Subject: Plate-handling robot for our laboratory workcells

Hello,

We build automated workcells for screening laboratories. We need a four-axis collaborative SCARA robot that stands on the bench and moves microplates between instruments, stacks and nests. We would take 400 a year. Technicians work beside it without a fence, so in a collision it may press with 70 N at most, and they must be able to push a stopped arm aside by hand.

It carries 0.5 kg in its gripper, at a reach of 734 mm from the first turning axis and over 750 mm of height. Our lowest nests have the plate gripped 25 mm above the bench. Plates are to ANSI/SLAS, 127.76 x 85.48 mm, and are gripped either way round. The arm should sweep at least 160°, and the hand needs two full turns either way. Repeatability is ±0.1 mm. Top speeds are 500 mm/s for the lift, 360°/s at the shoulder and 720°/s at the elbow and wrist.

The bench leaves 260 x 225 mm for the base, plugs not counted, with M6 threads on 190 x 154 mm and 200 x 100 mm. There is 1,150 mm of headroom. Two people lift the robot in, so 30 kg is the limit. The air is dry and at room temperature.

We have no space for a control cabinet. We bring mains of 100 to 240 V, up to 365 W, and a network lead. If the power fails, the arm must stay at its height and keep its plate. The robot must also obey our two-channel emergency stop.

We understand that you have milling, turning, grinding, sheet metal, welding and assembly in house. Your suppliers cover forging, castings of all kinds, mouldings, extrusions, stampings, gears, springs, printed parts, heat treatment, coatings and circuit boards.

Please tell us what you would propose.

Kind regards

---

**Where the weight should go**

The load is small and the reach is long. With vertical turning axes, the arm's weight loads no motor but the lift's. A six-axis arm would hold itself up at several joints and need a brake at each.

The lift can sit at the wrist or at the shoulder. A 750 mm quill at the wrist would swing its whole mass at 588 mm radius, so a fixed column lifts the complete arm. The links are 302 and 289 mm long. With the elbow 12° short of straight they reach 588 mm, and 146 mm to the tool point makes 734.

Each link hangs under the one before, with the gripper lowest. The stack brings the pads' middle to 20 mm above the bench, and the links pass each other when folded.

**Lifting 10 kg without a counterweight**

I estimate carriage, arm and payload at 10.4 kg, or 102 N. A counterweight would add about 10 kg to a robot of 27 kg, and break the 30 kg limit. So the motor carries the weight, and a brake holds it.

The motor gives 0.5 N m. Belts of 64:18 and a 16-tooth, 5 mm pulley (12.7 mm radius) turn that, with 6% lost on the way, into 0.5 × 3.556 × 0.94 / 0.01273 = 131 N. The brake sees 102 × 0.01273 / 3.556 = 0.37 N m and is rated 1 N m.

The carriage runs on one size 20 rail with two blocks, 96 mm apart. Even if all 102 N hung at the tool, 877 mm from the rail, each block would see 102 × 877 / 96 = 930 N, against a rating of 17.8 kN. Travel, block spacing and one block's length need 924 mm of rail, and 940 is fitted.

**An arm that gives way**

A 100:1 reducer would allow smaller motors, but a rotor's reflected inertia grows with the square of the ratio. For the same rotor it would be over 300 times that through the shoulder's 90:16 belt, and the arm would be hard to push aside. The three turning joints therefore use single belt stages: 5.6:1 at the shoulder, 6.4:1 at the elbow and 5.3:1 at the wrist.

Rated torques are 2.4, 1.7 and 0.8 N m, with peaks three times that. At full reach the shoulder's peak presses with 7.2 / 0.734 = 10 N. By motor force alone the lift is the dangerous axis, since its peak is 340 N. The current loops therefore cap every axis at what its move needs plus 60 N at the tool. The force that speeds up the lift's 10.4 kg comes on top, so to stay under 70 N its acceleration must be kept below 10 / 10.4 = 0.96 m/s², and lower still once the rotor's inertia is counted. The model doesn't do this yet. The loops can't take away the energy of an arm that is already moving, so the blow itself has to be measured.

The shoulder belt's peak pull is 7.2 / 0.043 = 168 N, where 180 N is allowed. Of the three GT belts of this size, it has the least in hand.

**Six micrometres at the pulley**

An error of 0.1 mm at 734 mm is 0.006 mm at the shoulder pulley's 43 mm radius. So the pulley grooves have no flank play, and each joint turns in two preloaded ball bearings. A spacer 0.13 mm shorter than the land between the outer rings takes up 0.1 mm of play and adds 0.03 mm of preload. It is faced to suit the measured pair.

The wrist motor stands on the elbow axis, inside the elbow's 58 mm bore. At the wrist, its 0.32 kg would add 0.08 kg m² to the stretched arm's estimated 1.04.

**Getting wires through four axes**

With all electronics in the column, the power and encoder leads of all the arm's motors would flex with the lift. I put the four-axis controller in the inner link instead, whose floor cools it. The moving harness is then four cables, in a loop of 32 mm radius, five times the thickest. Power supplies and the stop circuit sit behind the column's web.

From the harness the cores pass down the hollow shoulder shaft. The elbow turns 336°, so its three cables can lie in a coil. For the wrist's ±970° I use a slip ring.

**Stopping a runaway**

The stretched, loaded arm at 360°/s carries ½ × 1.04 × 6.28² = 20.5 J. A hard stop would pass that into bearings and rail. A lug stops a ring, whose jaws squeeze two of four urethane buffers in the inner link, 10.3 cm³ each. At an assumed 1.3 J/cm³ they take 27 J.

The elbow brings 18.5 J, its motor's push included. A hardened pin turns a steel lever against one 15.2 cm³ buffer, good for 19.8 J on the same assumption.

**Holding a plate with the power off**

A gear motor turns a pinion between two racks, so both jaws move together from 74 to 133 mm opening. Its 0.22 N m at 4.5 mm radius gives 49 N, shared by two fingers. The spring adds to that, and current control caps the squeeze at 23 N.

The spring alone leaves about 14 N a finger when the plate is gripped across its 85.48 mm, and 21 N across its 127.76 mm. The load's centre lies 6.5 mm behind the pads' middle, so the two rear pads carry 70% of its 4.9 N. Pressed with half of each finger's 14.3 N, they need a friction coefficient of 0.7 × 4.9 / 14.3 = 0.24 at rest. A power failure at 270°/s adds an outward pull of 0.5 × 0.734 × 4.71² = 8.1 N, and at the elbow's 665°/s it would be 0.5 × 0.435 × 11.6² = 29 N. The controller therefore keeps every move with a plate to a pull of 8.1 N. With the weight that makes 9.5 N, and a coefficient of 0.7 × 9.5 / 14.3 = 0.47, which rubber should give; a spring half as strong would need 0.93. The lift's brake is harsher if it closes in motion: its 1 N m is 279 N at the belt, which puts up to 279 × 0.5 / 10.4 = 13.4 N on the plate. With the outward pull that makes 15.7 N, and a coefficient of 0.77. Fully open, the spring pulls with 43 N, so the gearbox has 29:1: with 24:1 the motor's 40 N wouldn't open the jaws. The fingers are hardened 420 steel. Their tips rock, so that both pads bear when a finger bends.

**What 400 a year allows**

The column is a 6063 extrusion, 1,016 mm long. Its walls, screw ports, cover grooves and web come from the die, and only seats, windows, slots and holes are cut afterwards.

Each inner link would need a billet of 414 × 112 × 65 mm, which is 8.1 kg, and more than half would become chips. Sand casting in A356 gives the hollows directly. It asks for 4 mm walls at the rim, 1.5° of draft and milled seats. The link covers are ABS mouldings, 3 mm thick.

Shoulder housing, carriage and yokes are milled from 6061. Joint pulleys are turned and hobbed. Sheet parts are laser cut, and the awkward cable guides are sintered in PA12. Motors, belts, bearings, rails, supplies and slip ring are bought.

**Building it and getting back in**

The lift belt is built with both yokes on the bench, slid into the column from above and tensioned with a jack screw. Both links are also built on the bench. The inner link is raised into the shoulder, and the outer link is then hung from it. Its plug is mated through a hatch below. Front strip, rear cover and top cap go on last. With the cap and the rear cover's screw off, strip and cover lift out upward to open the way to the belts. They are 1,016 mm long, so this takes about 2,050 mm above the bench.

**Check against the brief**

The model that follows doesn't have the presence sensor, speed monitor and slot bands asked for here, and they hold up its release.

- Reach 734 mm, lift 750 mm: met.
- Payload 0.5 kg: met by the lift, which holds 102 of its rated 131 N; the grip in fast moves is to be tested.
- Lowest grip 25 mm: met, 20 mm.
- Plates both ways: met; the long side leaves 2.6 mm a finger.
- Sweep and hand turns: met, 186° and 2.7 turns either way.
- Base, height, M6 pattern: met, 232 × 200 mm and 1,032 mm.
- Mass: met; my sum of the pieces is about 27 kg.
- Speeds: the lift and wrist should reach theirs, to be tested. The shoulder misses 360°/s when stretched and loaded: 7.2 / 1.04 = 6.9 rad/s² over half its sweep gives about 270°/s. The loaded elbow misses 720°/s too, at about 665°/s. With a plate, the grip allows only about 350°/s at the elbow and 600°/s at the wrist, each turning alone, and less when axes turn together. Folded or empty they should do better. The buyer should say if that is enough: full speed at full stretch takes stronger motors, a wider shoulder belt and a firmer grip.
- Repeatability, pushing by hand: to be tested.
- 70 N in a collision: missed at speed. At 270°/s the stretched arm carries ½ × 1.04 × 4.71² = 11.5 J, which 70 N takes 165 mm to stop. A safety-rated presence sensor and speed monitor must keep it slow near people, at a speed set by measured blows; this costs throughput. Which sensor, where it stands and how both act on the stop circuit have still to be worked out.
- Work without a fence: missed while the column's slots are open and nothing slows the arm near people.
- Power: to be tested. Rated joint outputs add up to 112 W, but the two supplies could deliver 400 W. The controller must therefore cap the mains draw at 365 W, losses included.
- Arm and plate held without power: the brake has margin; the grip relies on a friction coefficient of 0.47, or up to 0.77 when the lift is moving, and is to be tested. The rotor's inertia lowers the 0.77 by an amount still to be worked out; if rubber can't give the rest, spring and gearbox must be stronger.
- Mains, network and no cabinet: met, if both supplies are ordered for 100 to 240 V with power factor correction; 365 W at 100 V is then 3.7 A, and the fuse is 5 A. The mains switch is rated 250 V, as one for 230 V would fall short of the 240 V.
- Dry air at room temperature: needs no special sealing, but the heat of supplies and controller has to be worked out before release.
- Emergency stop: two channels, built in; stopping times are to be tested. From 270°/s the stretched arm needs 4.71 / 6.9 = 0.68 s, but the stop relays may drop out after 0.6 s, so their capacitors must hold them longer.

The weak spots are my own choices:

- The column's slots are open and 16.5 mm wide, and the lift belt runs 53 mm behind the right one. A finger can reach it, so this needs a risk assessment before use without a fence. Bands that travel with the carriage must close both slots; their drag comes off the lift's spare 29 N, and room to roll them up beside the harness loop has still to be shown.
- With only the brake let off, the operator would be left holding the arm's weight. The release button therefore also shorts the lift motor's windings, so that the arm sinks slowly, at a speed to be measured.
- Under 1,150 mm of headroom the front strip can't be lifted out, so the robot has to leave the workcell for a new shoulder or lift belt.
- The elbow buffer has only 7% in hand, and the urethane figures need a crash test.
- A full-speed shoulder crash could load the lower bearing beyond its static rating. Bearings, rail blocks and carriage screws must then be inspected and the buffers changed.

design.py (build123d, millimetres) builds the pieces and their assembly, and ends with product, the parts list, where each made piece names the folder of its shop programs. Its other words: bodies: what moves as one, the first standing still; joins: how the copies of a body hold; joints: a tree, each at 0 in the pose drawn; stops: copies that meet at the end of a range; couples: gears, screws, belts and cables; springs: their two ends; cables: drawn only; order: each copy with the way it comes from, and how far; show: about six seconds of the product at work; stands: false if it is held, hung or bolted down; mounted: what a wall, door or bench holds; yearly: how many are made in a year; spec: the ratings, loads, sizes and flows of such a product; drives: what moves each axis; tools: tool points with their payload. Part 1 of 5:

FILE: design.py
"""Four-axis collaborative SCARA plate handler: 750 mm lift, 734 mm reach, servo gripper."""

import math

from build123d import *


# Axes. The shoulder axis stands at x = y = 0, with the column behind it.
LIFT_Z, LIFT_LOW, LIFT_TRAVEL = 388, 180, 750
INNER_L, OUTER_L, TOOL_L = 302, 289, 146
SHOULDER_ANGLE, ELBOW_ANGLE, WRIST_ANGLE = 200, 110, 37
SHOULDER_SWING, ELBOW_SWING, WRIST_SWING = 93, 168, 970  # either way from ahead, folded and in line
JAW_TRAVEL = 29.5  # each jaw: the opening goes from 74 to 133

# Metric screws
PITCH = {2: 0.4, 2.5: 0.45, 3: 0.5, 4: 0.7, 5: 0.8, 6: 1, 7: 0.75, 8: 1.25}
CLEAR = {2: 2.4, 2.5: 2.9, 3: 3.4, 4: 4.5, 5: 5.5, 6: 6.6}
COUNTERBORE = {2: 4.4, 2.5: 5.2, 3: 6.5, 4: 7.5, 5: 9.5, 6: 11}
CAP_HEAD = {2: 3.8, 2.5: 4.5, 3: 5.5, 4: 7, 5: 8.5}  # ISO 4762
BUTTON_HEAD = {2.5: (4.7, 1.4), 3: (5.7, 1.65), 4: (7.6, 2.2), 5: (9.5, 2.75)}  # ISO 7380
SUNK_HEAD = 2.24  # ISO 10642, times the thread
KEY = {2: 1.5, 2.5: 2, 3: 2.5, 4: 3, 5: 4, 6: 5, 8: 6}
NUT = {2.5: (5, 2), 4: (7, 3.2)}  # ISO 4032
LEAD_IN, TIGHT, SLIDING = 0.5, -0.02, 0.02  # the last two: reamed holes for dowels
EDGE_BREAK, CORNER_BREAK = 0.3, 0.5  # what a hand meets: cut edges are chamfered on the mill, upright corners are rounded

# Base plate and column
BASE_W, BASE_D, BASE_T, BASE_CORNER, EDGE_R = 232, 200, 10, 4, 2
TABLE_HOLES = [(sx * x, BASE_D / 2 + sy * y) for x, y in ((95, 77), (100, 50)) for sx in (1, -1) for sy in (1, -1)]
LEVEL_HOLES = [(sx * 105, BASE_D / 2 + sy * 87) for sx in (1, -1) for sy in (1, -1)]
COLUMN_W, COLUMN_FACE, COLUMN_D, COLUMN_FRONT, COLUMN_TOP, COLUMN_WALL, COLUMN_CORNER = 182, 146, 125, 66, 1026, 4, 4
COLUMN_MID, COLUMN_REAR = COLUMN_FRONT + COLUMN_D / 2, COLUMN_FRONT + COLUMN_D
CAP_T = 6
OPENING_W = 101  # across both slots
STRIP_W, STRIP_T, STRIP_EDGE, STRIP_CROWN = 68, 2.5, 67, 2
STRIP_PORTS = [(26, 72), (-26, 72)]
STRIP_DOWEL_HOLES = (3 + SLIDING, 3.2)  # the right dowel locates the strip; the left only keeps it from turning, and has room for the scatter of their distance
COLUMN_PORTS = [(sx * 77, COLUMN_MID + sy * 36.5) for sx in (1, -1) for sy in (1, -1)]
PORT_THREAD, PORT_DEPTH, STRIP_PORT_DEPTH, STRIP_DOWEL_IN = 5, 18, 14, 5
WEB_Y, WEB_T, RIB_X, RIB_T = 147, 6, 56, 4  # the web carries the rail in front and the supplies behind
WEB_REAR = WEB_Y + WEB_T
REAR_W, REAR_T, REAR_SEAM, TONGUE_X, TONGUE_Y, TONGUE_T, TONGUE_PLAY = 117, 2.5, 1.5, 62.5, 186, 2, 0.3
REAR_SCREW, REAR_ACCESS, REAR_ACCESS_D = (57.5, 66), (36, 114), 14  # x, z
REAR_HOLES, LAND_HOLES, REAR_VENTS = [(-22, 63), (-22, 120)], [(-66, 63), (-66, 120)], [(38, 186), (48, 177)]
LABEL_AT, LABEL_W, LABEL_H, LABEL_DEPTH = (-5, 183), 56, 40, 0.6  # recess for the rating label

# Connector panel on the left side; places on it are y, z
PANEL_X, PANEL_T, WINDOW_Y, WINDOW_W, WINDOW_H, WINDOW_R = -80.5, 1.5, 128, 64, 117, 3.5
PANEL_RIBS, PANEL_RIB_W, PANEL_RIB_X, WIRING_X = (102, 156), 7, 75, -60
PANEL_SCREWS = [(102, 123), (156, 123), (156, 61), (156, 16)]
INLET_AT, INLET_CUT = (115, 25), (27.5, 20)  # IEC 60320 C14
SWITCH_AT, SWITCH_CUT = (106.5, 53), (13, 19.2)
NETWORK_AT, NETWORK_CUT = (124.5, 51), (15, 16)  # RJ45
TERMINAL_AT, TERMINAL_CUT, TERMINAL_SCREWS = (141, 55), (11, 18), 27
DSUB_AT, DSUB_CUT, DSUB_SCREWS = (145, 106), (11.4, 20.5), 25  # DE-9, IEC 60807-3 shell size E
DSUB_FLANGE, DSUB_SHELL, DSUB_NOSE, JACK_POST = (12.5, 30.8, 1), (10.7, 19.3, 8), (7.9, 16.3, 6), 6
INLET_BODY, INLET_TAB, INLET_TABS = 16, (6.3, 8), [(-7, -2), (7, -2), (0, 4)]  # its depth; a tab's width and length; live, neutral and earth, from its middle
SWITCH_BODY, SWITCH_TAB, SWITCH_TABS = 12.5, (4.8, 7.5), [(-3.5, 5), (3.5, 5), (-3.5, -5), (3.5, -5)]  # live and neutral in, and out
SPARE_HOLES, SPARE_D = [(138, 18), (138, 29)], 6
PANEL_EARTH = (120, 95)  # a stud welded to the panel's back

# Supplies behind the web; places on it are x, z
MOTOR_SUPPLY, MOTOR_SUPPLY_HOLES, MOTOR_SUPPLY_Z = (62, 220, 31), (40, 150), 410
LOGIC_SUPPLY, LOGIC_SUPPLY_HOLES, LOGIC_SUPPLY_Z = (82, 99, 30), (44, 74), 200
POWER_BOARD, POWER_BOARD_HOLES, POWER_BOARD_Z, SPACER_H = (104, 130), (94, 120), 660, 5
RESISTOR_AT, RESISTOR, RESISTOR_HOLES = (-28, 955), (30, 84, 15), 94  # high above the cell
BATTERY_AT, BATTERY_HOLES = (20, 790), 68
FUSE_HOLDER, FUSE_HOLES = (15, 35), 26  # its cap stands behind the rear cover's access hole
HARNESS = {"network": (4.8, 3.6), "bus": (5, 3.6), "lift phases": (5.5, 4), "harness": (6.4, 4.8)}  # from the left: each cable over its sheath, and over its cores
HARNESS_X, HARNESS_Z, HARNESS_CLAMP, HARNESS_SCREWS, HARNESS_SQUEEZE = -36.5, 755, (37, 36, 7.5), 29, 0.3
HARNESS_WAY, SIGNAL_WAY, MAINS_WAY = ((HARNESS_X, 815), (30, 32)), ((-47, 66), (14, 20)), ((-47, 20), (14, 14))  # through the web, each in its grommet: place and size
WAY_R, GROMMET_WALL, GROMMET_LIP = 5.5, 2.5, (1.5, 1.2)
CHANNEL_X, MAINS_Y = 48.5, 176  # the mains crosses the base and rises on the right of the supplies; all that is under 60 V rises on their left
WEB_TIES = [(CHANNEL_X, 66), (-CHANNEL_X, 130)] + [(side * CHANNEL_X, z) for side in (1, -1) for z in (200, 350, 480)]
BASE_TIES = [(-24, MAINS_Y), (18, MAINS_Y)]
INLET_EARTH, PANEL_EARTH_SCREW, SUPPLY_EARTH = (-43, 49), (-28, 110), (-20, 42)  # each earth wire has a screw of its own; a supply's stands so far above it
BOARD_T, PLUG_H = 1.6, 7

# Plugs on the boards, from each board's middle
POWER_PLUGS = {
    "24 V": (-27, -57), "48 V": (-16, -57), "lift motor": (-2, -57), "lift brake": (11, -57), "lift encoder": (24, -57), "stop": (46, -47), "signals": (46, 23),
    "thermal switch": (-38, 57), "resistor": (-27, 57), "battery": (-17, 57), "bus": (-7, 57), "lift phases": (5, 57), "harness": (22.5, 57),
}
CONTROLLER_PLUGS = {
    "bus": (-41, -19), "harness": (-41, 0), "light": (-42, 15), "button": (-42, 25), "network": (43, 19),
    "lift motor": (-27, -26), "shoulder motor": (-9, -26), "elbow motor": (9, -26), "wrist motor": (27, -26),
    "shoulder encoder": (-24, 44), "elbow encoder": (-8, 44), "wrist encoder": (8, 44), "gripper": (24, 44),
}
HAND_PLUGS = {"slip ring": (11.5, 16.5), "motor": (-6, 19)}

# Lift
RAIL_Y, RAIL_Z, RAIL_L, RAIL_PITCH, RAIL_PAD_W, RAIL_EDGE = 143, 554, 940, 60, 28, 1.5
LIFT_GUIDE = dict(w=20, h=17.5, waist=14.6, screw=5, head=9.5, sink=8.5, top=30, gap=4.6, block=(50.5, 44), long=77.5, holes=(36, 32), deep=6)  # size 20
BLOCK_Z = 48  # each block from the carriage's middle
DRIVE_X, DRIVE_Z, IDLER_Z, LIFT_BELT_Y = 42, 43, 988, 126.5
STAGE_Y, LIFT_MOTOR_X, LIFT_MOTOR_Z = 81.8, -6.9, 46  # first stage, 231 mm belt
MOTOR_PLATE_X, MOTOR_PLATE_Y, MOTOR_PLATE_T, MOTOR_PLATE_TOP, MOTOR_PLATE_POST = (-38, 16), 88, 8, 79, 22
MOTOR_SLOT_X, MOTOR_WINDOW = LIFT_MOTOR_X + 1, (62, 68)  # the motor slides toward the wheel to take its belt
MOTOR_PLATE_FEET = [(LIFT_MOTOR_X + x, MOTOR_PLATE_Y + MOTOR_PLATE_T / 2) for x in (-16, 16)]
SLIDE, IDLER_SLIDE = 3, 4  # what a motor and the lift's idler move to tension their belts
YOKE_W, YOKE_FRONT, YOKE_REAR, YOKE_CHEEK, YOKE_NOSE, YOKE_BRIDGE, YOKE_SCREWS = 32, 96, 143.5, 7, 18, 14, 14
YOKE_HEEL, YOKE_PLATE, JACK_BLOCK, JACK_GAP, JACK_OFF = 4.5, (27, 13, 6), (26, 12, 10), 7.5, 4  # the jack screw stands so far off the web
YOKE_BACK = DRIVE_Z - BASE_T
YOKE_BEARING, YOKE_FLANGE = (10, 22, 6), (25, 1.5)  # F6900; the width includes the flange
YOKE_SEAT = YOKE_BEARING[1] - 0.02  # N7
SHAFT_PLAY, SHAFT_HEAD, CLIP_GROOVE, FLAT = 0.01, (13, 1.5), (8, 1.05), 0.5
SHAFT_KEY, KEYS_Z = (3, 10, 1.8, 1.4), (14.5, 61)  # DIN 6885 A: width, length, and its keyways' depths in shaft and hub
MOTOR_KEY, MOTOR_KEY_Z = (2, 12, 1.2, 1), 11.3
BUMPER_D, LOWER_BUMPER_D, BUMPER_H, BUMPER_PITCH = 10, 16, 16, 22  # two under the cap, and a stouter one below, which takes the arm's weight too
GUARD_W, GUARD_T, GUARD_FRONT, GUARD_REAR, GUARD_TAB, GUARD_SCREWS = 100, 2, 70.5, 116, 20, [(-31, 92), (-19, 92)]
GUARD_TAIL, MAINS_COVER_X, MAINS_COVER_Y, MAINS_COVER_T, STOP_CABLE_AT = (-16, 145), (-71, -40, -14), 76, 2, (-55, 131)

# Toothed belts: pitch, back, land, tooth depth, tooth's half width at land and tip
BELT_3M, BELT_5M = (3, 0.8, 0.38, 1.15, 1.05, 0.55), (5, 1.17, 0.57, 1.95, 1.75, 0.95)
BELT_W, PULLEY_FACE, PULLEY_HUB, LIFT_BELT_W, GROOVE_PLAY = 9, 10.5, 5, 15, 0.12  # the teeth bear on both flanks, and clear only the grooves' floors
SHOULDER_MOTOR_TEETH, ELBOW_MOTOR_TEETH, WRIST_MOTOR_TEETH, LIFT_MOTOR_TEETH, STAGE_TEETH, LIFT_TEETH = 16, 15, 12, 18, 64, 16
SHOULDER_TEETH, ELBOW_TEETH, WRIST_TEETH, IDLER_TEETH = 90, 96, 64, 18

# Servo motors: flange, length, pilot, its height, bolt circle, shaft, its length
LIFT_MOTOR, SHOULDER_MOTOR = (60, 44, 30, 2, 48, 8, 20), (40, 76, 30, 2, 46, 8, 25)  # the lift's is a round flat motor
ELBOW_MOTOR, WRIST_MOTOR = (60, 27, 30, 1.5, 70, 6, 20.5), (40, 41, 30, 2, 46, 6, 25)
LIFT_BRAKE, LIFT_ENCODER_D, ENCODER_L, FLAT_ENCODER_L = (56, 29), 40, 14, 8

# Carriage; heights from here on count from the top of the inner link
PLATE_T, PLATE_W, PLATE_H, WING_X, WING_H = 8, 44, 160, 45, 52
CLAMP_Z, CLAMP_H, CLAMP_D, CLAMP_X, CLAMP_TEETH, CLAMP_GROOVE, CLAMP_SQUEEZE = -42.5, 75, 27, 37.5, 7, 3.6, 0.2  # teeth held at each end of the belt
PLATE_REAR = RAIL_Y - LIFT_GUIDE["top"]
PLATE_FRONT = PLATE_REAR - PLATE_T
BAR_Y, BAR_LOW, BAR_TOP, ARM_X, ARM_W, ARM_TIP, ARM_LOW, ARM_TOP, LEDGE_Y, TOOL_R = 77, -15, 28, 42.5, 13, 34.5, 3, 18, 63.5, 5.5
SHELF_X, SHELF_Y, SHELF_T, SHELF_CLEAR_Y = -68, 138, 6, 93
BAR_SCREWS, BAR_DOWELS = [(x, z) for x in (-14, 14) for z in (-7, 16)], [(0, -7), (0, 16)]
ARM_SCREWS = [(sx * ARM_X, y) for sx in (1, -1) for y in (42, 56)]
SHOULDER_MOTOR_AT, BACK_IDLER_AT, SIDE_IDLER_AT, IDLER_D, SHOULDER_BELT_Z = (-43, 115), (-22, 90.5), (37, 84), 20, 35.5  # 474 mm belt; the side idler passes in front of the upper yoke's bearing
CARRIAGE_TIE, TIE_SPACER = (-ARM_X - ARM_W / 2, 84, 5), 8
ANCHOR_W, ANCHOR_T, ANCHOR_Y, ANCHOR_LOW, ANCHOR_SCREWS, ANCHOR_TIES = 32, 2, (76, 89), -58, [(-43, 80), (-30, 80)], (-45, -53)  # the harness's moving end is tied to it
ANCHOR_PAD = (22, 16, 6)  # under the ties; it sets the loop's radius to five times its thickest cable
DUCT_X, DUCT_W, DUCT_WALL, DUCT_Z, DUCT_Y, DUCT_R, DUCT_ANGLE, DUCT_END = -42, 14.2, 0.8, (41.9, 51.5), (68, 86), 22, 30, 18
DUCT_FOOT, DUCT_SCREWS = (8, 14), [(-40, 72.5), (-40, 79.5)]

# Shoulder housing and its light
HOUSING_R, HOUSING_REAR, HOUSING_LOW, HOUSING_TOP, HOUSING_ROOM, HOUSING_WALL_Y, HOUSING_WALL_TOP = 55, 63, 2, 52, 49.5, 56, 45
RIM_H, RIM_R, RIM_ROUND, RIM_SEAT, LID_R, LID_T = 5, 44, 3, 3.5, 49.5, 1
RIM_SCREWS = [(0, -52), (52, 56), (-52, 56)]
LIGHT_BOARD, LIGHT_BOARD_Y, LIGHT_BOARD_HOLES = (62, 19), 53, [(-27, 59.5), (27, 59.5)]

# End stops, for the stretched, loaded arm at full speed. Each acts through a striker on urethane buffers in the inner link.
# The shoulder's lug and the elbow's pin run in grooves: their width and length, and the groove's radius and depth.
SHOULDER_STOP, ELBOW_STOP = dict(d=8, l=20, r=46.5, deep=12), dict(d=6, l=32, r=50, deep=8)
STOP_PLAY, STOP_SHORT, STOP_OVER, GLUE_GAP = 0.4, 1, 0.25, 0.05  # beside lug or pin and over it; the angle past the range at which the lug meets its groove's end
BUFFER_H, BUFFER_R, POCKET_R, STRIKER_PLAY = 25, 6, 6.5, 0.1  # the corners of a buffer and of its pocket
# The lug stands on a ring round the link's hub, whose jaws squeeze two of four buffers against the hub's ribs.
TRACK_R, TRACK_Z, TRACK_FLOOR, TRACK_RIB, TRACK_ROOM = (26, 52), -15, -43, 10, 1.5  # the ring lies at TRACK_Z; the buffers have room to swell on each side
STOP_RING_GAP, BUFFER_ANGLE, STOP_JAW_ANGLE = 0.3, 35, 22  # over the ring and under its jaws; from a rib's middle to a jaw, and across the jaw
# The pin meets a lever that stands between two buffers, in a pocket behind the elbow's bearings.
LEVER_X, LEVER_L, LEVER_T, LEVER_HEEL, LEVER_Z, LEVER_SEAT, LEVER_PIN = 222, 32.6, 14, 10.5, (-62.8, -36), -46, (8, 24)
LEVER_WALL, LEVER_BLOCK_TOP, LEVER_POCKET, LEVER_FLOOR, ELBOW_BUFFER_W = 13, -37, (21, 80), -63, 19  # the wall carries the lever's pin

# Joint bearings (bore, outside, width), and for each joint: the lowest ring's face, the spacer, the shaft's bore
SHOULDER_BEARING, SHOULDER_SEAT, SHOULDER_SPACER, SHOULDER_BORE = (60, 78, 10), HOUSING_LOW, 5, 28  # 6812
ELBOW_BEARING, ELBOW_SEAT, ELBOW_SPACER, ELBOW_BORE = (70, 90, 10), -57, 10, 58  # 6814
WRIST_BEARING, WRIST_SEAT, WRIST_SPACER, WRIST_BORE = (30, 42, 7), -40, 2.5, 14  # 6806
SHOULDER_DECK = SHOULDER_SEAT + 2 * SHOULDER_BEARING[2] + SHOULDER_SPACER
ELBOW_DECK = ELBOW_SEAT + 2 * ELBOW_BEARING[2] + ELBOW_SPACER
WRIST_DECK = WRIST_SEAT + 2 * WRIST_BEARING[2] + WRIST_SPACER
SHOULDER_CIRCLE, ELBOW_CIRCLE, WRIST_CIRCLE = 39, 64, 22  # bolt circles in the shafts' walls
SEAT_FIT, JOURNAL_FIT = 0.02, 0.01  # the outer rings are pressed in; the shafts slide into the inner rings, and their pulleys clamp these
AXIAL_PLAY, PRELOAD, NIP = 0.1, 0.03, 0.03  # each spacer is shorter than its land by its bearings' play, as measured on the pressed-in pair, and the preload
RING_SHIFT = (AXIAL_PLAY + PRELOAD) / 2  # so each inner ring stands nearer the land than its outer ring
SHOULDER_FLANGE, ELBOW_FLANGE, WRIST_FLANGE, BELT_FLANGE_T = (90, 75, 65.4), (96, 82, 76.4), (64, 51, 44), 1.5  # under each pulley: outside, bolt circle, bore
PILOT_H, SPIGOT_D, SHIM_T = 3, 34, 0.5  # each joint's shim is picked from 0.1 to 0.6, so that its pulley nips the inner rings
SHOULDER_DISH, ELBOW_DISH, WRIST_DISH = (70, 35), (74, -18), (42, -17)  # diameter and floor of each pulley's dish

# Links
LINK_R, LINK_WALL, COVER_T, DRAFT, CAST_R = 56, 4, 3, 1.5, 3
INNER_H, INNER_FLOOR, ELBOW_GAP, WRIST_GAP = 65, 4, 1, 1.5
HUB_R, HUB_RIB, CABLE_SLOT, CABLE_SLOT_Z = 28, 20, 14, -42
INNER_COVER_SCREWS = [(x, sy * 46) for x in (42, 240) for sy in (1, -1)]
LUG_R, COVER_BOSS, COVER_SCREW_Z, COVER_SLIDE = 7, (8, 7), -22, 42  # the inner cover slides out from under the shoulder
ELBOW_MOTOR_X, ELBOW_PLATE_Z, ELBOW_PLATE, MOTOR_SHEET, ELBOW_BELT_Z = 181.5, -25.5, (66, 100), 3, -16.5  # 420 mm belt
ELBOW_PLATE_SCREWS = [(ELBOW_MOTOR_X + x, y) for x in (-18, 18) for y in (-44, 44)]
ELBOW_SOLID_X, ELBOW_MOTOR_POCKET, ELBOW_MOTOR_FLOOR = 246, (68, 64), -62
BRIDGE_X, BRIDGE_Y, BRIDGE_W, BRIDGE_Z, BRIDGE_POST = (232, 294), -12, 13, (-10.25, -5), (7, 20)  # carries the cables over the elbow pulley
BRIDGE_SCREWS, BRIDGE_BEAM_X, BRIDGE_BEAM = [(253.5, y) for y in (22.5, -22.5)], 250, (6, 10)
CORE_D, CUP_D, CUP_WALL, CUP_Z, CUP_EAR, CUP_SCREW_ANGLE = 16, 57.4, 0.9, (-19.4, -11.25), (7, 1.5), 30  # the elbow's cables coil from the bridge's core to a cup on the pulley
CUP_WINDOW, TIE_SLOT, COIL_TURN, COIL_END = ((-30, -19), (-4, 20)), (1.2, 3), 875, 135
CONTROLLER, CONTROLLER_X, CONTROLLER_Z, CONTROLLER_HOLES, THERMAL_PAD, THERMAL_GAP = (94, 96), 101, -54, (74, 68), (72, 14, 2), 1.6
BUTTON_X, INNER_GAUGE_HOLE = -38, (92, -36)
INNER_TIES = [(21, 0, CABLE_SLOT_Z), (221.5, 24, LEVER_SEAT)]
OUTER_H, OUTER_FLOOR, WRIST_R = 40, 4.5, 37  # heights in the outer link count from its own top
WRIST_BOSS_R, WRIST_FLOOR = 27, -25
FLANGE_R, FLANGE_T, FLANGE_SCREWS = 45, 6, [(x, y) for x in (-28, 28) for y in (-28, 28)]
FLANGE_DOWEL, FLANGE_SCREW_Z = (-41, 0), -16.5
OUTER_COVER_X, OUTER_COVER_SCREWS = 30, [(x, sy * y) for x, y in ((47, 45), (183, 34)) for sy in (1, -1)]
WRIST_MOTOR_X, WRIST_PLATE_Z, WRIST_PLATE, WRIST_BELT_Z = 0.5, -12, (42, 95), -17.5  # 693 mm belt
WRIST_PLATE_TAIL, WRIST_PLATE_SCREWS, WRIST_PLATE_RESTS = (14, 66), [(62, 27), (62, -27)], [(0, 42), (0, -42)]  # clamped clear of the inner link
HATCH_X, HATCH, HATCH_T, HATCH_OPENING, HATCH_SCREWS = 80, (52, 40), 1.5, (30, 32), [(59, 0), (101, 11), (101, -11)]
OUTER_TIES, GAUGE_HOLES = [(144, 27), (144, -27), (186, 0)], [(35, 0), (45, 0)]
HOLDER_SCREWS, HOLDER_FOOT, HOLDER_WALL = [(98, 25), (98, -25)], (8, 1.5), (24, 12.4)  # holds the elbow's socket over the hatch
ELBOW_SOCKET_Z, ELBOW_SOCKET_CUT, ELBOW_SOCKET_FACE, ELBOW_SOCKET_BODY, ELBOW_SOCKET_MOUTH, ELBOW_PLUG = -29.2, (9, 20), (11, 23, 2), 14, (7, 18, 9), (9, 20, 8)
BRACKET_Z, BRACKET_T, BRACKET_SCREWS, SLIP_RING, SLIP_RING_CIRCLE = -11, 2, [(236, 0), (246, 0)], (12.5, 19, 24, 1.5), 18.5
ROTOR_D, BUSH_T, BUSH_SQUEEZE = 5, 3, 0.4  # a rubber bush turns the slip ring's rotor

# Gripper; x points along the fingers, heights count from its top
HAND_R, HAND_REAR, HAND_FRONT, HAND_W, HAND_H, HAND_CORNER, HAND_WALL, HAND_ROOF, HAND_EDGE = 36, 25, 78, 137, 35, 6, 2, 3, 1.5
NOTCH_X, NOTCH_Z, TONGUE_W, BAND_LOW, HAND_SHEET = 55, -12, 54, -18, 2
HAND_SCREWS = [(-31.5, 0), (20, 31.5), (20, -31.5), (37, 64), (37, -64)]
HAND_SIDE_HOLES, HAND_SIDE_HOLE_D = [(61, -3.5), (61, -9.5)], 1.5
HAND_PAD_X, HAND_PAD_T, HAND_PILOT = 17, 5, 1
HAND_BOARD_Z, HAND_BOARD_R, HAND_BOARD_X, HAND_BOARD_HOLES = -9, 32, (-25, 15), [(-4, 27), (-4, -27)]  # over the motor, with its tall parts on either side of it
JAW_GUIDE = dict(w=7, h=4.8, waist=5.8, screw=2, head=4.2, sink=2.3, top=8, gap=1.5, block=(21.8, 17), long=30.8, holes=(13, 12), deep=2.5)  # size 7, long blocks
JAW_RAIL_X, JAW_RAIL_Z, JAW_RAIL_L, JAW_RAIL_PITCH, JAW_BLOCK_Y = 66.5, -7, 122, 15, 16
JAW_STOP_X, JAW_STOP_DEPTH = 72.5, 4
PINION_Z, MODULE, PINION_TEETH, BACKLASH, HAND_MOTOR, MOTOR_WALL = -23, 0.5, 18, 0.05, (22, 54, 4, 17), (45, 48, 26)  # the motor's length is 32, and its gearbox's 22
HAND_GEARBOX_L, HAND_ENCODER_L, MOTOR_WALL_SLOT = 22, 10, 5
RACK_X, RACK_W, RACK_H, RACK_RELIEF, RACK_ENDS, RACK_TEETH, RACK_HEAD = 53.5, 7, 4.5, 0.5, (-36, 35), (-22, 4), (12, 7)  # the head: where it begins, and its depth
RACK_SCREWS, RACK_DOWELS, RACK_DOWEL_IN, SPRING_PIN_Y, SPRING_PIN_IN = (18, 28), (14.5, 32.5), 4, 28, 3.5  # screws and dowels lie level with the pinion's axis
SPRING_Z, SPRING_ANCHOR_Y, SPRING_OUTER, SPRING_WIRE, SPRING_COILS, SPRING_FREE, SPRING_TENSION = -9.3, -61, 8, 1, 48, 61, 7  # free inside its hooks, which are 4 wide on coned ends, and its initial tension in N: 14 to 21 N a finger on a plate, without power
JAW_X, JAW_Y, JAW_Z, JAW_ROUND, JAW_PAD_T, JAW_WEB_T = (57, 77), (33.5, 46.5), (-38, -20), 9, 4, 7
FINGER_Y, FINGER_W, FINGER_ROOT_Z, FINGER_BAR_Z, FINGER_END = 42.5, 4, (-45.5, -31.5), (-45.5, -39.5), 156
FINGER_NECK, FINGER_BLEND = 82, 3  # where the root runs out into the bar
FINGER_HOLES = [(x, z) for z in (-35, -42) for x in (61, 72)]
TIP_X, TIP_L, TIP_H, TIP_CHAMFER, TIP_PIN, FOOT_L, FOOT_Y, FOOT_Z, PAD = 152.5, 41, 4.5, 2.5, 7.5, 9, 4.5, (-8.5, -3.5), (9, 3, 1)
TIP_HOLE, TIP_PLAY, TIP_SHOULDER = 2.5, 0.05, 2.46  # each tip rocks on a shoulder screw, as far as the pin lets it, so that both its pads bear

UP, DOWN, AHEAD, BACK, RIGHT, LEFT = (0, 0, 1), (0, 0, -1), (0, -1, 0), (0, 1, 0), (1, 0, 0), (-1, 0, 0)
FROM_BASE, FROM_TOP = (Align.CENTER, Align.CENTER, Align.MIN), (Align.CENTER, Align.CENTER, Align.MAX)


# ---------------------------------------------------------------- places and features


def on_z(z, points):
    return [(x, y, z) for x, y in points]


def on_y(y, points):
    return [(x, y, z) for x, z in points]


def on_x(x, points):
    return [(x, y, z) for y, z in points]


def grid(size, centre=(0, 0)):
    return [(centre[0] + sx * size[0] / 2, centre[1] + sy * size[1] / 2) for sx in (-1, 1) for sy in (-1, 1)]


def polar(r, angle, centre=(0, 0)):
    return centre[0] + r * math.cos(math.radians(angle)), centre[1] + r * math.sin(math.radians(angle))


def bolt_circle(d, count, start=0, centre=(0, 0)):
    return [polar(d / 2, start + 360 * k / count, centre) for k in range(count)]


def row(count, pitch, middle=0):
    return [middle + (k - (count - 1) / 2) * pitch for k in range(count)]


def facing(points, way):
    """A place at each point, with its z along way."""
    return [Plane(origin=p, z_dir=way).location for p in points]


def block(x, y, z, mode=Mode.ADD):
    """A box between the limits x, y and z."""
    with Locations((min(x), min(y), min(z))):
        Box(abs(x[1] - x[0]), abs(y[1] - y[0]), abs(z[1] - z[0]), align=Align.MIN, mode=mode)


def area(x, y, mode=Mode.ADD):
    """A rectangle between the limits x and y."""
    with Locations((min(x), min(y))):
        Rectangle(abs(x[1] - x[0]), abs(y[1] - y[0]), align=Align.MIN, mode=mode)


def raise_between(sketch, low, high, mode=Mode.ADD, plane=Plane.XY):
    extrude(plane.offset(low) * sketch, amount=high - low, dir=plane.z_dir, mode=mode)


def corners_at(sketch, *points):
    return [sketch.vertices().sort_by_distance((*p, 0))[0] for p in points]


def drill(points, way, d, depth):
    """Holes into a face that looks along way."""
    with Locations(*facing(points, way)):
        Cylinder(d / 2, depth, align=FROM_TOP, mode=Mode.SUBTRACT)


def tap(points, way, size, depth):
    """Blind threads, with their tap drill running on."""
    drill(points, way, size, depth)
    drill(points, way, size - PITCH[size], depth + 2 * PITCH[size])


def counterbore(points, way, size, head_depth, depth):
    drill(points, way, CLEAR[size], depth)
    drill(points, way, COUNTERBORE[size], head_depth)


def lead_in(points, way, d, size=LEAD_IN):
    with Locations(*facing(points, way)):
        Cone(d / 2, d / 2 + size, size, align=FROM_TOP, mode=Mode.SUBTRACT)


def countersink(points, way, size, depth):
    drill(points, way, CLEAR[size], depth)
    lead_in(points, way, CLEAR[size], (SUNK_HEAD * size - CLEAR[size]) / 2)


def turned(outline):
    """Revolves an outline of diameters and heights about z."""
    with BuildSketch(Plane.XZ) as section:
        Polygon(*[(d / 2, z) for d, z in outline], align=None)
    revolve(section.sketch, Axis.Z)


def milled_corners(sketch, r):
    """A pocket's outline as a cutter of radius r leaves it."""
    with BuildSketch() as pocket:
        add(sketch)
        offset(amount=-r)
        offset(amount=r)
    return pocket.sketch


def ring_shoulders(bearing):
    """The diameters at which a bearing's inner ring ends and its outer ring's shoulder begins."""
    bore, outside, _ = bearing
    return bore + round((outside - bore) * 0.3), outside - round((outside - bore) * 0.3)


def stop_arc(length, play=0, middle=0):
    """The shoulder's lug, or its groove: the length lies between the centres of its round ends."""
    angle = math.degrees(length / SHOULDER_STOP["r"])
    with BuildSketch() as slot:
        with BuildLine(mode=Mode.PRIVATE):
            arc = CenterArc((0, 0), SHOULDER_STOP["r"], middle - angle / 2, angle)
        SlotArc(arc, SHOULDER_STOP["d"] + 2 * play)
    return slot.sketch


def annulus(inner, outer):
    with BuildSketch() as ring:
        Circle(outer)
        Circle(inner, mode=Mode.SUBTRACT)
    return ring.sketch


def sector(inner, outer, start, end):
    with BuildSketch() as part:
        add(annulus(inner, outer))
        Polygon((0, 0), polar(2 * outer, start), polar(2 * outer, end), align=None, mode=Mode.INTERSECT)
    return part.sketch


def motor_screws(motor, count, centre=(0, 0), start=45):
    return bolt_circle(motor[4], count, start, centre)


RAIL_HOLES = [(0, z) for z in row(16, RAIL_PITCH, RAIL_Z)]
SUPPLY_HOLES = grid(MOTOR_SUPPLY_HOLES, (0, MOTOR_SUPPLY_Z)) + grid(LOGIC_SUPPLY_HOLES, (0, LOGIC_SUPPLY_Z))
POWER_BOARD_SCREWS = grid(POWER_BOARD_HOLES, (0, POWER_BOARD_Z))
RESISTOR_SCREWS = [(RESISTOR_AT[0], z) for z in row(2, RESISTOR_HOLES, RESISTOR_AT[1])]
BATTERY_SCREWS = [(BATTERY_AT[0], z) for z in row(2, BATTERY_HOLES, BATTERY_AT[1])]
FUSE_SCREWS = [(REAR_ACCESS[0], z) for z in row(2, FUSE_HOLES, REAR_ACCESS[1])]
HARNESS_CLAMP_SCREWS = [(x, HARNESS_Z) for x in row(2, HARNESS_SCREWS, HARNESS_X)]
SUPPLIES = [(LOGIC_SUPPLY, LOGIC_SUPPLY_Z), (MOTOR_SUPPLY, MOTOR_SUPPLY_Z)]
EARTH_SCREWS = [PANEL_EARTH_SCREW] + [(SUPPLY_EARTH[0], z + size[1] / 2 + SUPPLY_EARTH[1]) for size, z in SUPPLIES]
HARNESS_W = sum(d for d, _ in HARNESS.values())
HARNESS_LANES = {name: HARNESS_X - HARNESS_W / 2 + sum(d for d, _ in list(HARNESS.values())[:k]) + HARNESS[name][0] / 2 for k, name in enumerate(HARNESS)}
LIFT_MOTOR_AT = (LIFT_MOTOR_X, LIFT_MOTOR_Z)
LIFT_MOTOR_SCREWS = motor_screws(LIFT_MOTOR, 4, LIFT_MOTOR_AT, 90)[:3]  # the fourth hole lies behind the wheel
YOKE_SCREW_Z = YOKE_BACK - YOKE_BRIDGE / 2
LOWER_YOKE_SCREWS = [(x, DRIVE_Z - YOKE_SCREW_Z) for x in row(2, YOKE_SCREWS, DRIVE_X)]
UPPER_YOKE_SCREWS = [(x, IDLER_Z + YOKE_SCREW_Z) for x in row(2, YOKE_SCREWS, DRIVE_X)]
JACK_TIP = IDLER_Z + YOKE_SCREW_Z - YOKE_PLATE[1] / 2
JACK_Z = JACK_TIP - JACK_GAP - JACK_BLOCK[1] / 2
JACK_BLOCK_SCREWS = [(x, JACK_Z) for x in row(2, YOKE_SCREWS, DRIVE_X)]
BLOCK_SCREWS = [p for z in (-BLOCK_Z, BLOCK_Z) for p in grid(LIFT_GUIDE["holes"][::-1], (0, z))]
CLAMP_SCREWS = [(CLAMP_X, z) for z in row(2, 40, CLAMP_Z)]
CLAMP_PLATE_SCREWS = [(y, z) for y in row(2, 21, LIFT_BELT_Y) for z in row(3, 30, CLAMP_Z)]
LOWER_BUMPER = (MOTOR_PLATE_X[1] - MOTOR_PLATE_POST / 2, MOTOR_PLATE_Y + MOTOR_PLATE_T / 2, LIFT_LOW + BAR_LOW - BUMPER_H)
UPPER_BUMPERS = [(x, PLATE_FRONT + PLATE_T / 2) for x in row(2, BUMPER_PITCH)]
SHOULDER_GROOVE_L = SHOULDER_STOP["l"] + 2 * (math.radians(SHOULDER_SWING + STOP_OVER) * SHOULDER_STOP["r"] - STOP_PLAY)
LEVER_POCKET_X = LEVER_X + (LEVER_WALL + LEVER_POCKET[0]) / 2
ELBOW_PIN = (-ELBOW_STOP["r"], 0, ELBOW_GAP + ELBOW_STOP["deep"] - STOP_SHORT - ELBOW_STOP["l"])
CUP_SCREWS = bolt_circle(ELBOW_CIRCLE, 2, CUP_SCREW_ANGLE)
SHOULDER_MOTOR_SCREWS = motor_screws(SHOULDER_MOTOR, 2, SHOULDER_MOTOR_AT)
CONTROLLER_SCREWS = grid(CONTROLLER_HOLES, (CONTROLLER_X, 0))
ELBOW_AT, WRIST_AT = (INNER_L, 0), (OUTER_L, 0)
JAW_RAIL_SCREWS = [(JAW_RAIL_X, y) for y in row(8, JAW_RAIL_PITCH)]
JAW_SCREWS = grid(JAW_GUIDE["holes"][::-1], (JAW_RAIL_X, JAW_BLOCK_Y))
JAW_STOPS = [(JAW_STOP_X, side * (JAW_BLOCK_Y + JAW_GUIDE["long"] / 2 + JAW_TRAVEL + 1.5)) for side in (1, -1)]
JAW_TOP = JAW_RAIL_Z - JAW_GUIDE["top"]
PINION_R = MODULE * PINION_TEETH / 2
TIP_ROCK = round(math.degrees((TIP_HOLE - 2) / 2 / TIP_PIN), 1)
HAND_MOTOR_SCREWS = [(y, PINION_Z) for y in row(2, HAND_MOTOR[3])]


# ---------------------------------------------------------------- base and column


def barrel(inset=0):
    """The column's outline: flat in front and behind, an arc at each side."""
    rise = (COLUMN_W - COLUMN_FACE) / 2
    r = ((COLUMN_D / 2) ** 2 + rise**2) / (2 * rise)
    with BuildSketch() as outline:
        with Locations((0, COLUMN_MID)):
            Rectangle(2 * COLUMN_W, COLUMN_D - 2 * inset)
        for side in (1, -1):
            with Locations((side * (COLUMN_W / 2 - r), COLUMN_MID)):
                Circle(r - inset, mode=Mode.INTERSECT)
        fillet([v for v in outline.vertices() if abs(v.Y - COLUMN_MID) > 1], COLUMN_CORNER)
    return outline.sketch


def screw_ports(points, size, wall, toward):
    """Extruded screw ports, each open over 60 degrees."""
    core = size - PITCH[size]
    with Locations(*points):
        Circle(core / 2 + wall)
        Circle(core / 2, mode=Mode.SUBTRACT)
    for point in points:
        with Locations(Location(point, toward(point))):
            Rectangle(core + wall, core / 2, align=(Align.MIN, Align.CENTER), mode=Mode.SUBTRACT)


def column_section(stock=0):
    """The extrusion; stock is left on the rail's seat."""
    slot = TONGUE_Y - TONGUE_PLAY, TONGUE_Y + TONGUE_T + TONGUE_PLAY
    with BuildSketch() as section:
        add(barrel())
        add(barrel(COLUMN_WALL), mode=Mode.SUBTRACT)
        area((-COLUMN_W, COLUMN_W), (WEB_Y, WEB_REAR))
        area((-RAIL_PAD_W / 2, RAIL_PAD_W / 2), (RAIL_Y - stock, WEB_Y))
        area((LIFT_GUIDE["w"] / 2 - stock, RAIL_PAD_W / 2), (RAIL_Y - RAIL_EDGE, RAIL_Y))  # the rail's datum edge
        for side in (1, -1):
            area((side * RIB_X, side * (RIB_X + RIB_T)), (WEB_REAR, COLUMN_REAR))
            area((side * (REAR_SCREW[0] - 3.5), side * (TONGUE_X + RIB_T + 1)), (TONGUE_Y - 10, COLUMN_REAR))
        for y in PANEL_RIBS:
            area((-COLUMN_W, -PANEL_RIB_X), (y - PANEL_RIB_W / 2, y + PANEL_RIB_W / 2))
        for x, y in COLUMN_PORTS:
            area((x, x * 2), (y - 3.5, y + 3.5))
        screw_ports(COLUMN_PORTS, PORT_THREAD, 2.5, lambda p: 180 if p[0] > 0 else 0)
        add(barrel(), mode=Mode.INTERSECT)
        area((-OPENING_W / 2, OPENING_W / 2), (COLUMN_FRONT, COLUMN_FRONT + COLUMN_WALL), Mode.SUBTRACT)
        area((-REAR_W / 2 - REAR_SEAM, REAR_W / 2 + REAR_SEAM), (slot[0], COLUMN_REAR), Mode.SUBTRACT)
        area((-TONGUE_X - TONGUE_PLAY, TONGUE_X + TONGUE_PLAY), slot, Mode.SUBTRACT)
        lips = grid((OPENING_W, COLUMN_WALL), (0, COLUMN_FRONT + COLUMN_WALL / 2)) + [(x, COLUMN_REAR) for x in row(2, REAR_W + 2 * REAR_SEAM)]
        fillet(corners_at(section, *lips), CORNER_BREAK)
    return section.sketch


def panel_window():
    """Seen from the right: y, z."""
    with BuildSketch() as window:
        with Locations((WINDOW_Y, BASE_T)):
            RectangleRounded(WINDOW_W, 2 * WINDOW_H, WINDOW_R)
    return window.sketch

def wiring_room():
    """The room behind the panel, between the seats of its screws."""
    front, rear = WINDOW_Y - WINDOW_W / 2, WEB_REAR + 0.3
    with BuildSketch() as room:
        area((front, rear), (BASE_T - 10, PANEL_SCREWS[0][1] - 6))
        area((PANEL_RIBS[0] + PANEL_RIB_W / 2 + 1, rear), (BASE_T - 10, BASE_T + WINDOW_H))
    return milled_corners(room.sketch, WINDOW_R)


def web_windows():
    """Ways through the web for the lift's brake and for the cables, and the idler yoke's slots: x, z."""
    with BuildSketch() as windows:
        with Locations((MOTOR_SLOT_X, BASE_T)):
            RectangleRounded(MOTOR_WINDOW[0], 2 * MOTOR_WINDOW[1], WAY_R)
        for at, size in (HARNESS_WAY, SIGNAL_WAY, MAINS_WAY):
            with Locations(at):
                RectangleRounded(*size, WAY_R)
        with Locations(*UPPER_YOKE_SCREWS):
            SlotCenterToCenter(IDLER_SLIDE, CLEAR[5], rotation=90)
    return windows.sketch


def make_column():
    with BuildPart() as column:
        raise_between(column_section(), BASE_T, COLUMN_TOP)
        raise_between(panel_window(), -COLUMN_W, PANEL_X, Mode.SUBTRACT, Plane.YZ)
        raise_between(wiring_room(), PANEL_X, WIRING_X, Mode.SUBTRACT, Plane.YZ)
        raise_between(web_windows(), -WEB_REAR, -RAIL_Y + RAIL_EDGE, Mode.SUBTRACT, Plane.XZ)
        drill(on_z(BASE_T, COLUMN_PORTS), DOWN, PORT_THREAD, PORT_DEPTH)
        drill(on_z(COLUMN_TOP, COLUMN_PORTS), UP, PORT_THREAD, PORT_DEPTH)
        drill(on_y(RAIL_Y, RAIL_HOLES), AHEAD, 5, WEB_REAR - RAIL_Y)
        drill(on_y(WEB_REAR, SUPPLY_HOLES + HARNESS_CLAMP_SCREWS), BACK, CLEAR[3], WEB_T)
        drill(on_y(WEB_REAR, LOWER_YOKE_SCREWS), BACK, CLEAR[5], WEB_T)
        drill(on_y(WEB_REAR, POWER_BOARD_SCREWS + RESISTOR_SCREWS + BATTERY_SCREWS + FUSE_SCREWS + WEB_TIES), BACK, 3, WEB_T)
        drill(on_y(WEB_REAR, [INLET_EARTH, *EARTH_SCREWS, *JACK_BLOCK_SCREWS]), BACK, 4, WEB_T)
        drill(on_x(PANEL_X, PANEL_SCREWS), LEFT, 3, -PANEL_X - PANEL_RIB_X)
        tap(on_y(TONGUE_Y - TONGUE_PLAY, [REAR_SCREW]), BACK, 4, 7)
        drill(on_y(COLUMN_REAR, LAND_HOLES), BACK, 2.5, 4)
    return column.part


def make_base_plate():
    with BuildPart() as base:
        with BuildSketch():
            with Locations((0, BASE_D / 2)):
                RectangleRounded(BASE_W, BASE_D, BASE_CORNER)
        extrude(amount=BASE_T)
        fillet(base.edges().group_by(Axis.Z)[-1], EDGE_R)
        counterbore(on_z(BASE_T, TABLE_HOLES), UP, 6, 6, BASE_T)
        drill(on_z(BASE_T, LEVEL_HOLES), UP, 8, BASE_T)
        countersink(on_z(0, COLUMN_PORTS), DOWN, PORT_THREAD, BASE_T)
        drill(on_z(BASE_T, STRIP_PORTS), UP, 3 + TIGHT, STRIP_DOWEL_IN)
        countersink(on_z(0, MOTOR_PLATE_FEET), DOWN, 4, BASE_T)
        tap(on_z(BASE_T, BASE_TIES), UP, 3, 5.5)
    return base.part


def make_top_cap():
    with BuildPart() as cap:
        with BuildSketch():
            add(barrel())
        extrude(amount=CAP_T)
        fillet(cap.edges().group_by(Axis.Z)[-1], EDGE_R)
        countersink(on_z(CAP_T, COLUMN_PORTS), UP, PORT_THREAD, CAP_T)
        countersink(on_z(CAP_T, STRIP_PORTS), UP, 3, CAP_T)
        drill(on_z(CAP_T, UPPER_BUMPERS), UP, 4, CAP_T)
    return cap.part


def strip_section():
    half, apex = STRIP_W / 2, STRIP_EDGE - STRIP_CROWN
    with BuildSketch() as section:
        with BuildLine():
            ThreePointArc((-half, STRIP_EDGE), (0, apex), (half, STRIP_EDGE))
            Line((half, STRIP_EDGE), (half, STRIP_EDGE + STRIP_T))
            ThreePointArc((half, STRIP_EDGE + STRIP_T), (0, apex + STRIP_T), (-half, STRIP_EDGE + STRIP_T))
            Line((-half, STRIP_EDGE + STRIP_T), (-half, STRIP_EDGE))
        make_face()
        fillet(section.vertices(), 0.8)
        for x, y in STRIP_PORTS:
            area((x - 1.5, x + 1.5), (STRIP_EDGE + 1, y))
        screw_ports(STRIP_PORTS, 3, 2, lambda p: 90)
    return section.sketch


def make_front_strip():
    with BuildPart() as strip:
        raise_between(strip_section(), BASE_T, COLUMN_TOP)
        for port, d in zip(on_z(BASE_T, STRIP_PORTS), STRIP_DOWEL_HOLES):
            drill([port], DOWN, d, STRIP_DOWEL_IN + 1)
        drill(on_z(COLUMN_TOP, STRIP_PORTS), UP, 3, STRIP_PORT_DEPTH)
    return strip.part


def rear_section():
    inside = COLUMN_REAR - REAR_T
    with BuildSketch() as section:
        area((-REAR_W / 2, REAR_W / 2), (inside, COLUMN_REAR))
        fillet(section.vertices().group_by(Axis.Y)[-1], 0.8)
        for side in (1, -1):
            area((side * (REAR_W / 2 - 4), side * REAR_W / 2), (TONGUE_Y, inside))
            area((side * REAR_W / 2, side * TONGUE_X), (TONGUE_Y, TONGUE_Y + TONGUE_T))
    return section.sketch


def label_field():
    with BuildSketch() as field:
        with Locations(LABEL_AT):
            RectangleRounded(LABEL_W, LABEL_H, 3.5)
    return field.sketch


def make_rear_cover():
    with BuildPart() as cover:
        raise_between(rear_section(), BASE_T, COLUMN_TOP)
        raise_between(label_field(), -COLUMN_REAR, LABEL_DEPTH - COLUMN_REAR, Mode.SUBTRACT, Plane.XZ)
        drill(on_y(COLUMN_REAR, [REAR_ACCESS]), BACK, REAR_ACCESS_D, REAR_T)
        drill(on_y(COLUMN_REAR, REAR_HOLES), BACK, 2.5, REAR_T)
        drill(on_y(COLUMN_REAR, REAR_VENTS), BACK, CLEAR[4], REAR_T)
        drill(on_y(COLUMN_REAR, [REAR_SCREW]), BACK, CLEAR[4], COLUMN_REAR - TONGUE_Y)
    return cover.part


def on_panel(*points):
    """Places on the panel, seen from outside."""
    return [(WINDOW_Y - y, z - BASE_T) for y, z in points]


DSUB_HOLES = [(DSUB_AT[0], z) for z in row(2, DSUB_SCREWS, DSUB_AT[1])]
TERMINAL_HOLES = [(TERMINAL_AT[0], z) for z in row(2, TERMINAL_SCREWS, TERMINAL_AT[1])]


def make_connector_panel():
    with BuildPart() as panel:
        with BuildSketch():
            with Locations((0, WINDOW_H / 2)):
                RectangleRounded(WINDOW_W - 0.8, WINDOW_H - 0.8, WINDOW_R)
            for at, cut in ((INLET_AT, INLET_CUT), (SWITCH_AT, SWITCH_CUT), (NETWORK_AT, NETWORK_CUT), (TERMINAL_AT, TERMINAL_CUT), (DSUB_AT, DSUB_CUT)):
                with Locations(*on_panel(at)):
                    RectangleRounded(*cut, 1, mode=Mode.SUBTRACT)
            with Locations(*on_panel(DSUB_AT)):
                SlotCenterToCenter(DSUB_SCREWS, CLEAR[2.5], rotation=90, mode=Mode.SUBTRACT)
        extrude(amount=PANEL_T)
        drill(on_z(PANEL_T, on_panel(*PANEL_SCREWS)), UP, CLEAR[3], PANEL_T)
        drill(on_z(PANEL_T, on_panel(*SPARE_HOLES)), UP, SPARE_D, PANEL_T)
        drill(on_z(PANEL_T, on_panel(*TERMINAL_HOLES)), UP, CLEAR[2.5], PANEL_T)
    return panel.part


def harness_ways():
    """The clamp's channel, a step for each cable: from x, to x, depth."""
    return [(HARNESS_LANES[name] - HARNESS_X - d / 2, HARNESS_W / 2, d - HARNESS_SQUEEZE) for name, (d, _) in HARNESS.items()]


def make_harness_clamp():
    w, l, h = HARNESS_CLAMP
    with BuildPart() as clamp:
        with BuildSketch():
            RectangleRounded(w, l, 3)
        extrude(amount=h)
        for left, right, deep in harness_ways():
            block((left, right), (-l, l), (0, deep), Mode.SUBTRACT)
        drill([(x, 0, 0) for x in row(2, HARNESS_SCREWS)], DOWN, 3, h)
    return clamp.part


# ---------------------------------------------------------------- lift drive


def make_lift_motor_plate():
    left, right = MOTOR_PLATE_X
    with BuildPart() as plate:
        with BuildSketch(Plane.XZ.offset(-MOTOR_PLATE_Y)) as outline:
            area((left, right), (BASE_T, MOTOR_PLATE_TOP))
            area((right - MOTOR_PLATE_POST, right), (BASE_T, LOWER_BUMPER[2]))  # carries the lower bumper
            fillet(corners_at(outline, (right - MOTOR_PLATE_POST, MOTOR_PLATE_TOP)), 6)
            fillet(corners_at(outline, (left, MOTOR_PLATE_TOP)), 3)
            with Locations((MOTOR_SLOT_X, LIFT_MOTOR_Z)):
                SlotCenterToCenter(SLIDE, LIFT_MOTOR[2] + 0.4, mode=Mode.SUBTRACT)
            with Locations(*[(x + MOTOR_SLOT_X - LIFT_MOTOR_X, z) for x, z in LIFT_MOTOR_SCREWS]):
                SlotCenterToCenter(SLIDE, CLEAR[4], mode=Mode.SUBTRACT)
        extrude(amount=-MOTOR_PLATE_T)
        tap(on_z(BASE_T, MOTOR_PLATE_FEET), DOWN, 4, 7)
        tap([LOWER_BUMPER], UP, 4, 8)
        tap(on_z(MOTOR_PLATE_TOP, GUARD_SCREWS), UP, 3, 5.5)
    return plate.part


GUARD_BEND, GUARD_FOOT = (GUARD_FRONT + 2 * GUARD_T, MOTOR_PLATE_TOP - GUARD_T), BASE_T + 0.5
GUARD_TABS = [row(2, GUARD_TAB, x) for x in row(2, GUARD_W - GUARD_TAB)]


def guard_roof(front):
    """With its two tabs as far as front; the bumper's post passes through it."""
    with BuildSketch() as roof:
        area(row(2, GUARD_W), (GUARD_BEND[0] + 2.5, GUARD_REAR))
        area((-GUARD_W / 2, GUARD_TAIL[0]), (GUARD_REAR, GUARD_TAIL[1]))
        fillet(corners_at(roof, (GUARD_W / 2, GUARD_REAR), GUARD_TAIL, (-GUARD_W / 2, GUARD_TAIL[1])), 4)
        for tab in GUARD_TABS:
            area(tab, (front, GUARD_BEND[0] + 2.5))
        with Locations((LOWER_BUMPER[0] - 3, LOWER_BUMPER[1])):
            RectangleRounded(MOTOR_PLATE_POST + 8, MOTOR_PLATE_T + 3, 1, mode=Mode.SUBTRACT)
        with Locations(*GUARD_SCREWS):
            Circle(CLEAR[3] / 2, mode=Mode.SUBTRACT)
    return roof.sketch


def make_drive_guard():
    """Keeps a finger in either slot from the first belt stage and the mains wires."""
    y, z = GUARD_BEND
    with BuildPart() as guard:
        raise_between(guard_roof(y), MOTOR_PLATE_TOP, MOTOR_PLATE_TOP + GUARD_T)
        with BuildSketch(mode=Mode.PRIVATE) as side:
            with Locations(GUARD_BEND):
                Circle(2 * GUARD_T)
                Circle(GUARD_T, mode=Mode.SUBTRACT)
            area((GUARD_FRONT, y), (z, z + 2 * GUARD_T), Mode.INTERSECT)
            area((GUARD_FRONT, GUARD_FRONT + GUARD_T), (GUARD_FOOT, z))
        for tab in GUARD_TABS:
            raise_between(side.sketch, *tab, plane=Plane.YZ)
    return guard.part


def make_mains_cover():
    """Lies on the guard, and shuts the room between it and the column's wall, where the inlet's and the switch's wires run."""
    left, middle, right = MAINS_COVER_X
    with BuildPart() as cover:
        with BuildSketch() as outline:
            area((left, right), (MAINS_COVER_Y, GUARD_REAR))
            area((left, middle), (GUARD_REAR, GUARD_TAIL[1]))
            fillet(outline.vertices(), 4)
            with Locations((STOP_CABLE_AT[0], GUARD_TAIL[1])):
                RectangleRounded(8, 2 * (GUARD_TAIL[1] - STOP_CABLE_AT[1] + 2), 3, mode=Mode.SUBTRACT)
            with Locations(*GUARD_SCREWS):
                Circle(CLEAR[3] / 2, mode=Mode.SUBTRACT)
        extrude(amount=MAINS_COVER_T)
    return cover.part


def make_pulley_yoke():
    """The shaft lies along y through x = z = 0; the bridge is below it. A heel on the rear cheek takes the belt's moment off the screws."""
    bridge = YOKE_BRIDGE - YOKE_BACK
    with BuildPart() as yoke:
        with BuildSketch(Plane.YZ) as outline:
            area((YOKE_FRONT, WEB_Y), (-YOKE_BACK, bridge))
            area((YOKE_FRONT, YOKE_FRONT + YOKE_CHEEK), (bridge, YOKE_NOSE))
            area((YOKE_REAR - YOKE_CHEEK, YOKE_REAR), (bridge, YOKE_NOSE))
            area((YOKE_REAR, WEB_Y), (YOKE_NOSE - YOKE_HEEL, YOKE_NOSE))
            fillet(corners_at(outline, (YOKE_FRONT + YOKE_CHEEK, bridge), (YOKE_REAR - YOKE_CHEEK, bridge)), 4.5)
        extrude(amount=YOKE_W / 2, both=True)
        drill([(0, YOKE_REAR, 0)], BACK, YOKE_SEAT, YOKE_REAR - YOKE_FRONT)
        lead_in([(0, YOKE_REAR, 0)], BACK, YOKE_SEAT, 0.3)
        lead_in([(0, YOKE_FRONT, 0)], AHEAD, YOKE_SEAT, 0.3)
        tap(on_y(WEB_Y, [(x, -YOKE_SCREW_Z) for x in row(2, YOKE_SCREWS)]), BACK, 5, 15)
    return yoke.part


def make_yoke_plate():
    """Lies under a yoke's two screws, behind the web, and spreads their load round its slots."""
    with BuildPart() as plate:
        with BuildSketch():
            RectangleRounded(*YOKE_PLATE[:2], 2)
        extrude(amount=YOKE_PLATE[2])
        drill([(x, 0, YOKE_PLATE[2]) for x in row(2, YOKE_SCREWS)], UP, CLEAR[5], YOKE_PLATE[2])
    return plate.part


def make_jack_block():
    """Its screw lifts the upper yoke by its plate until the belt's free run hums at 29 Hz, which is 170 N, and stays there as a stop."""
    w, h, thick = JACK_BLOCK
    with BuildPart() as jack:
        with BuildSketch():
            RectangleRounded(w, h, 2)
        extrude(amount=thick)
        drill([(x, 0, thick) for x in row(2, YOKE_SCREWS)], UP, CLEAR[4], thick)
        drill([(0, -h / 2, JACK_OFF)], AHEAD, 4, h)
    return jack.part


SHAFT_SHOULDER = YOKE_REAR + YOKE_FLANGE[1]
CLIP_Z = YOKE_REAR - YOKE_FRONT + 2 * YOKE_FLANGE[1]
DRIVE_SHAFT_L, IDLER_SHAFT_L = 69, 54
SHAFT_FLATS = [(26, 35), (CLIP_Z + 2.5, 58)]  # for the set screws of the lift pulley and the stage wheel
KEY_FLOOR = SHAFT_KEY[2] - YOKE_BEARING[0] / 2  # the keyways lie opposite the flats


def lift_shaft_outline(length):
    """From the head at z = 0 toward the front."""
    d, (head, high), (groove, wide) = YOKE_BEARING[0] - SHAFT_PLAY, SHAFT_HEAD, CLIP_GROOVE
    return [(0, -high), (head, -high), (head, 0), (d, 0), (d, CLIP_Z), (groove, CLIP_Z), (groove, CLIP_Z + wide), (d, CLIP_Z + wide), (d, length - LEAD_IN), (d - 2 * LEAD_IN, length), (0, length)]


def keyway(key, d, z):
    """A closed keyway on the -x side of a shaft along z."""
    with BuildSketch() as slot:
        with Locations((0, z)):
            SlotOverall(key[1], key[0], rotation=90)
    raise_between(slot.sketch, -d, key[2] - d / 2, Mode.SUBTRACT, Plane.YZ)


def lift_shaft(length, flats, keys=()):
    with BuildPart() as shaft:
        turned(lift_shaft_outline(length))
        for flat in flats:
            block((YOKE_BEARING[0] / 2 - FLAT, 10), (-10, 10), flat, Mode.SUBTRACT)
        for z in keys:
            keyway(SHAFT_KEY, YOKE_BEARING[0], z)
    return shaft.part


def make_drive_shaft():
    return lift_shaft(DRIVE_SHAFT_L, SHAFT_FLATS, KEYS_Z)


def make_idler_shaft():
    return lift_shaft(IDLER_SHAFT_L, SHAFT_FLATS[:1])
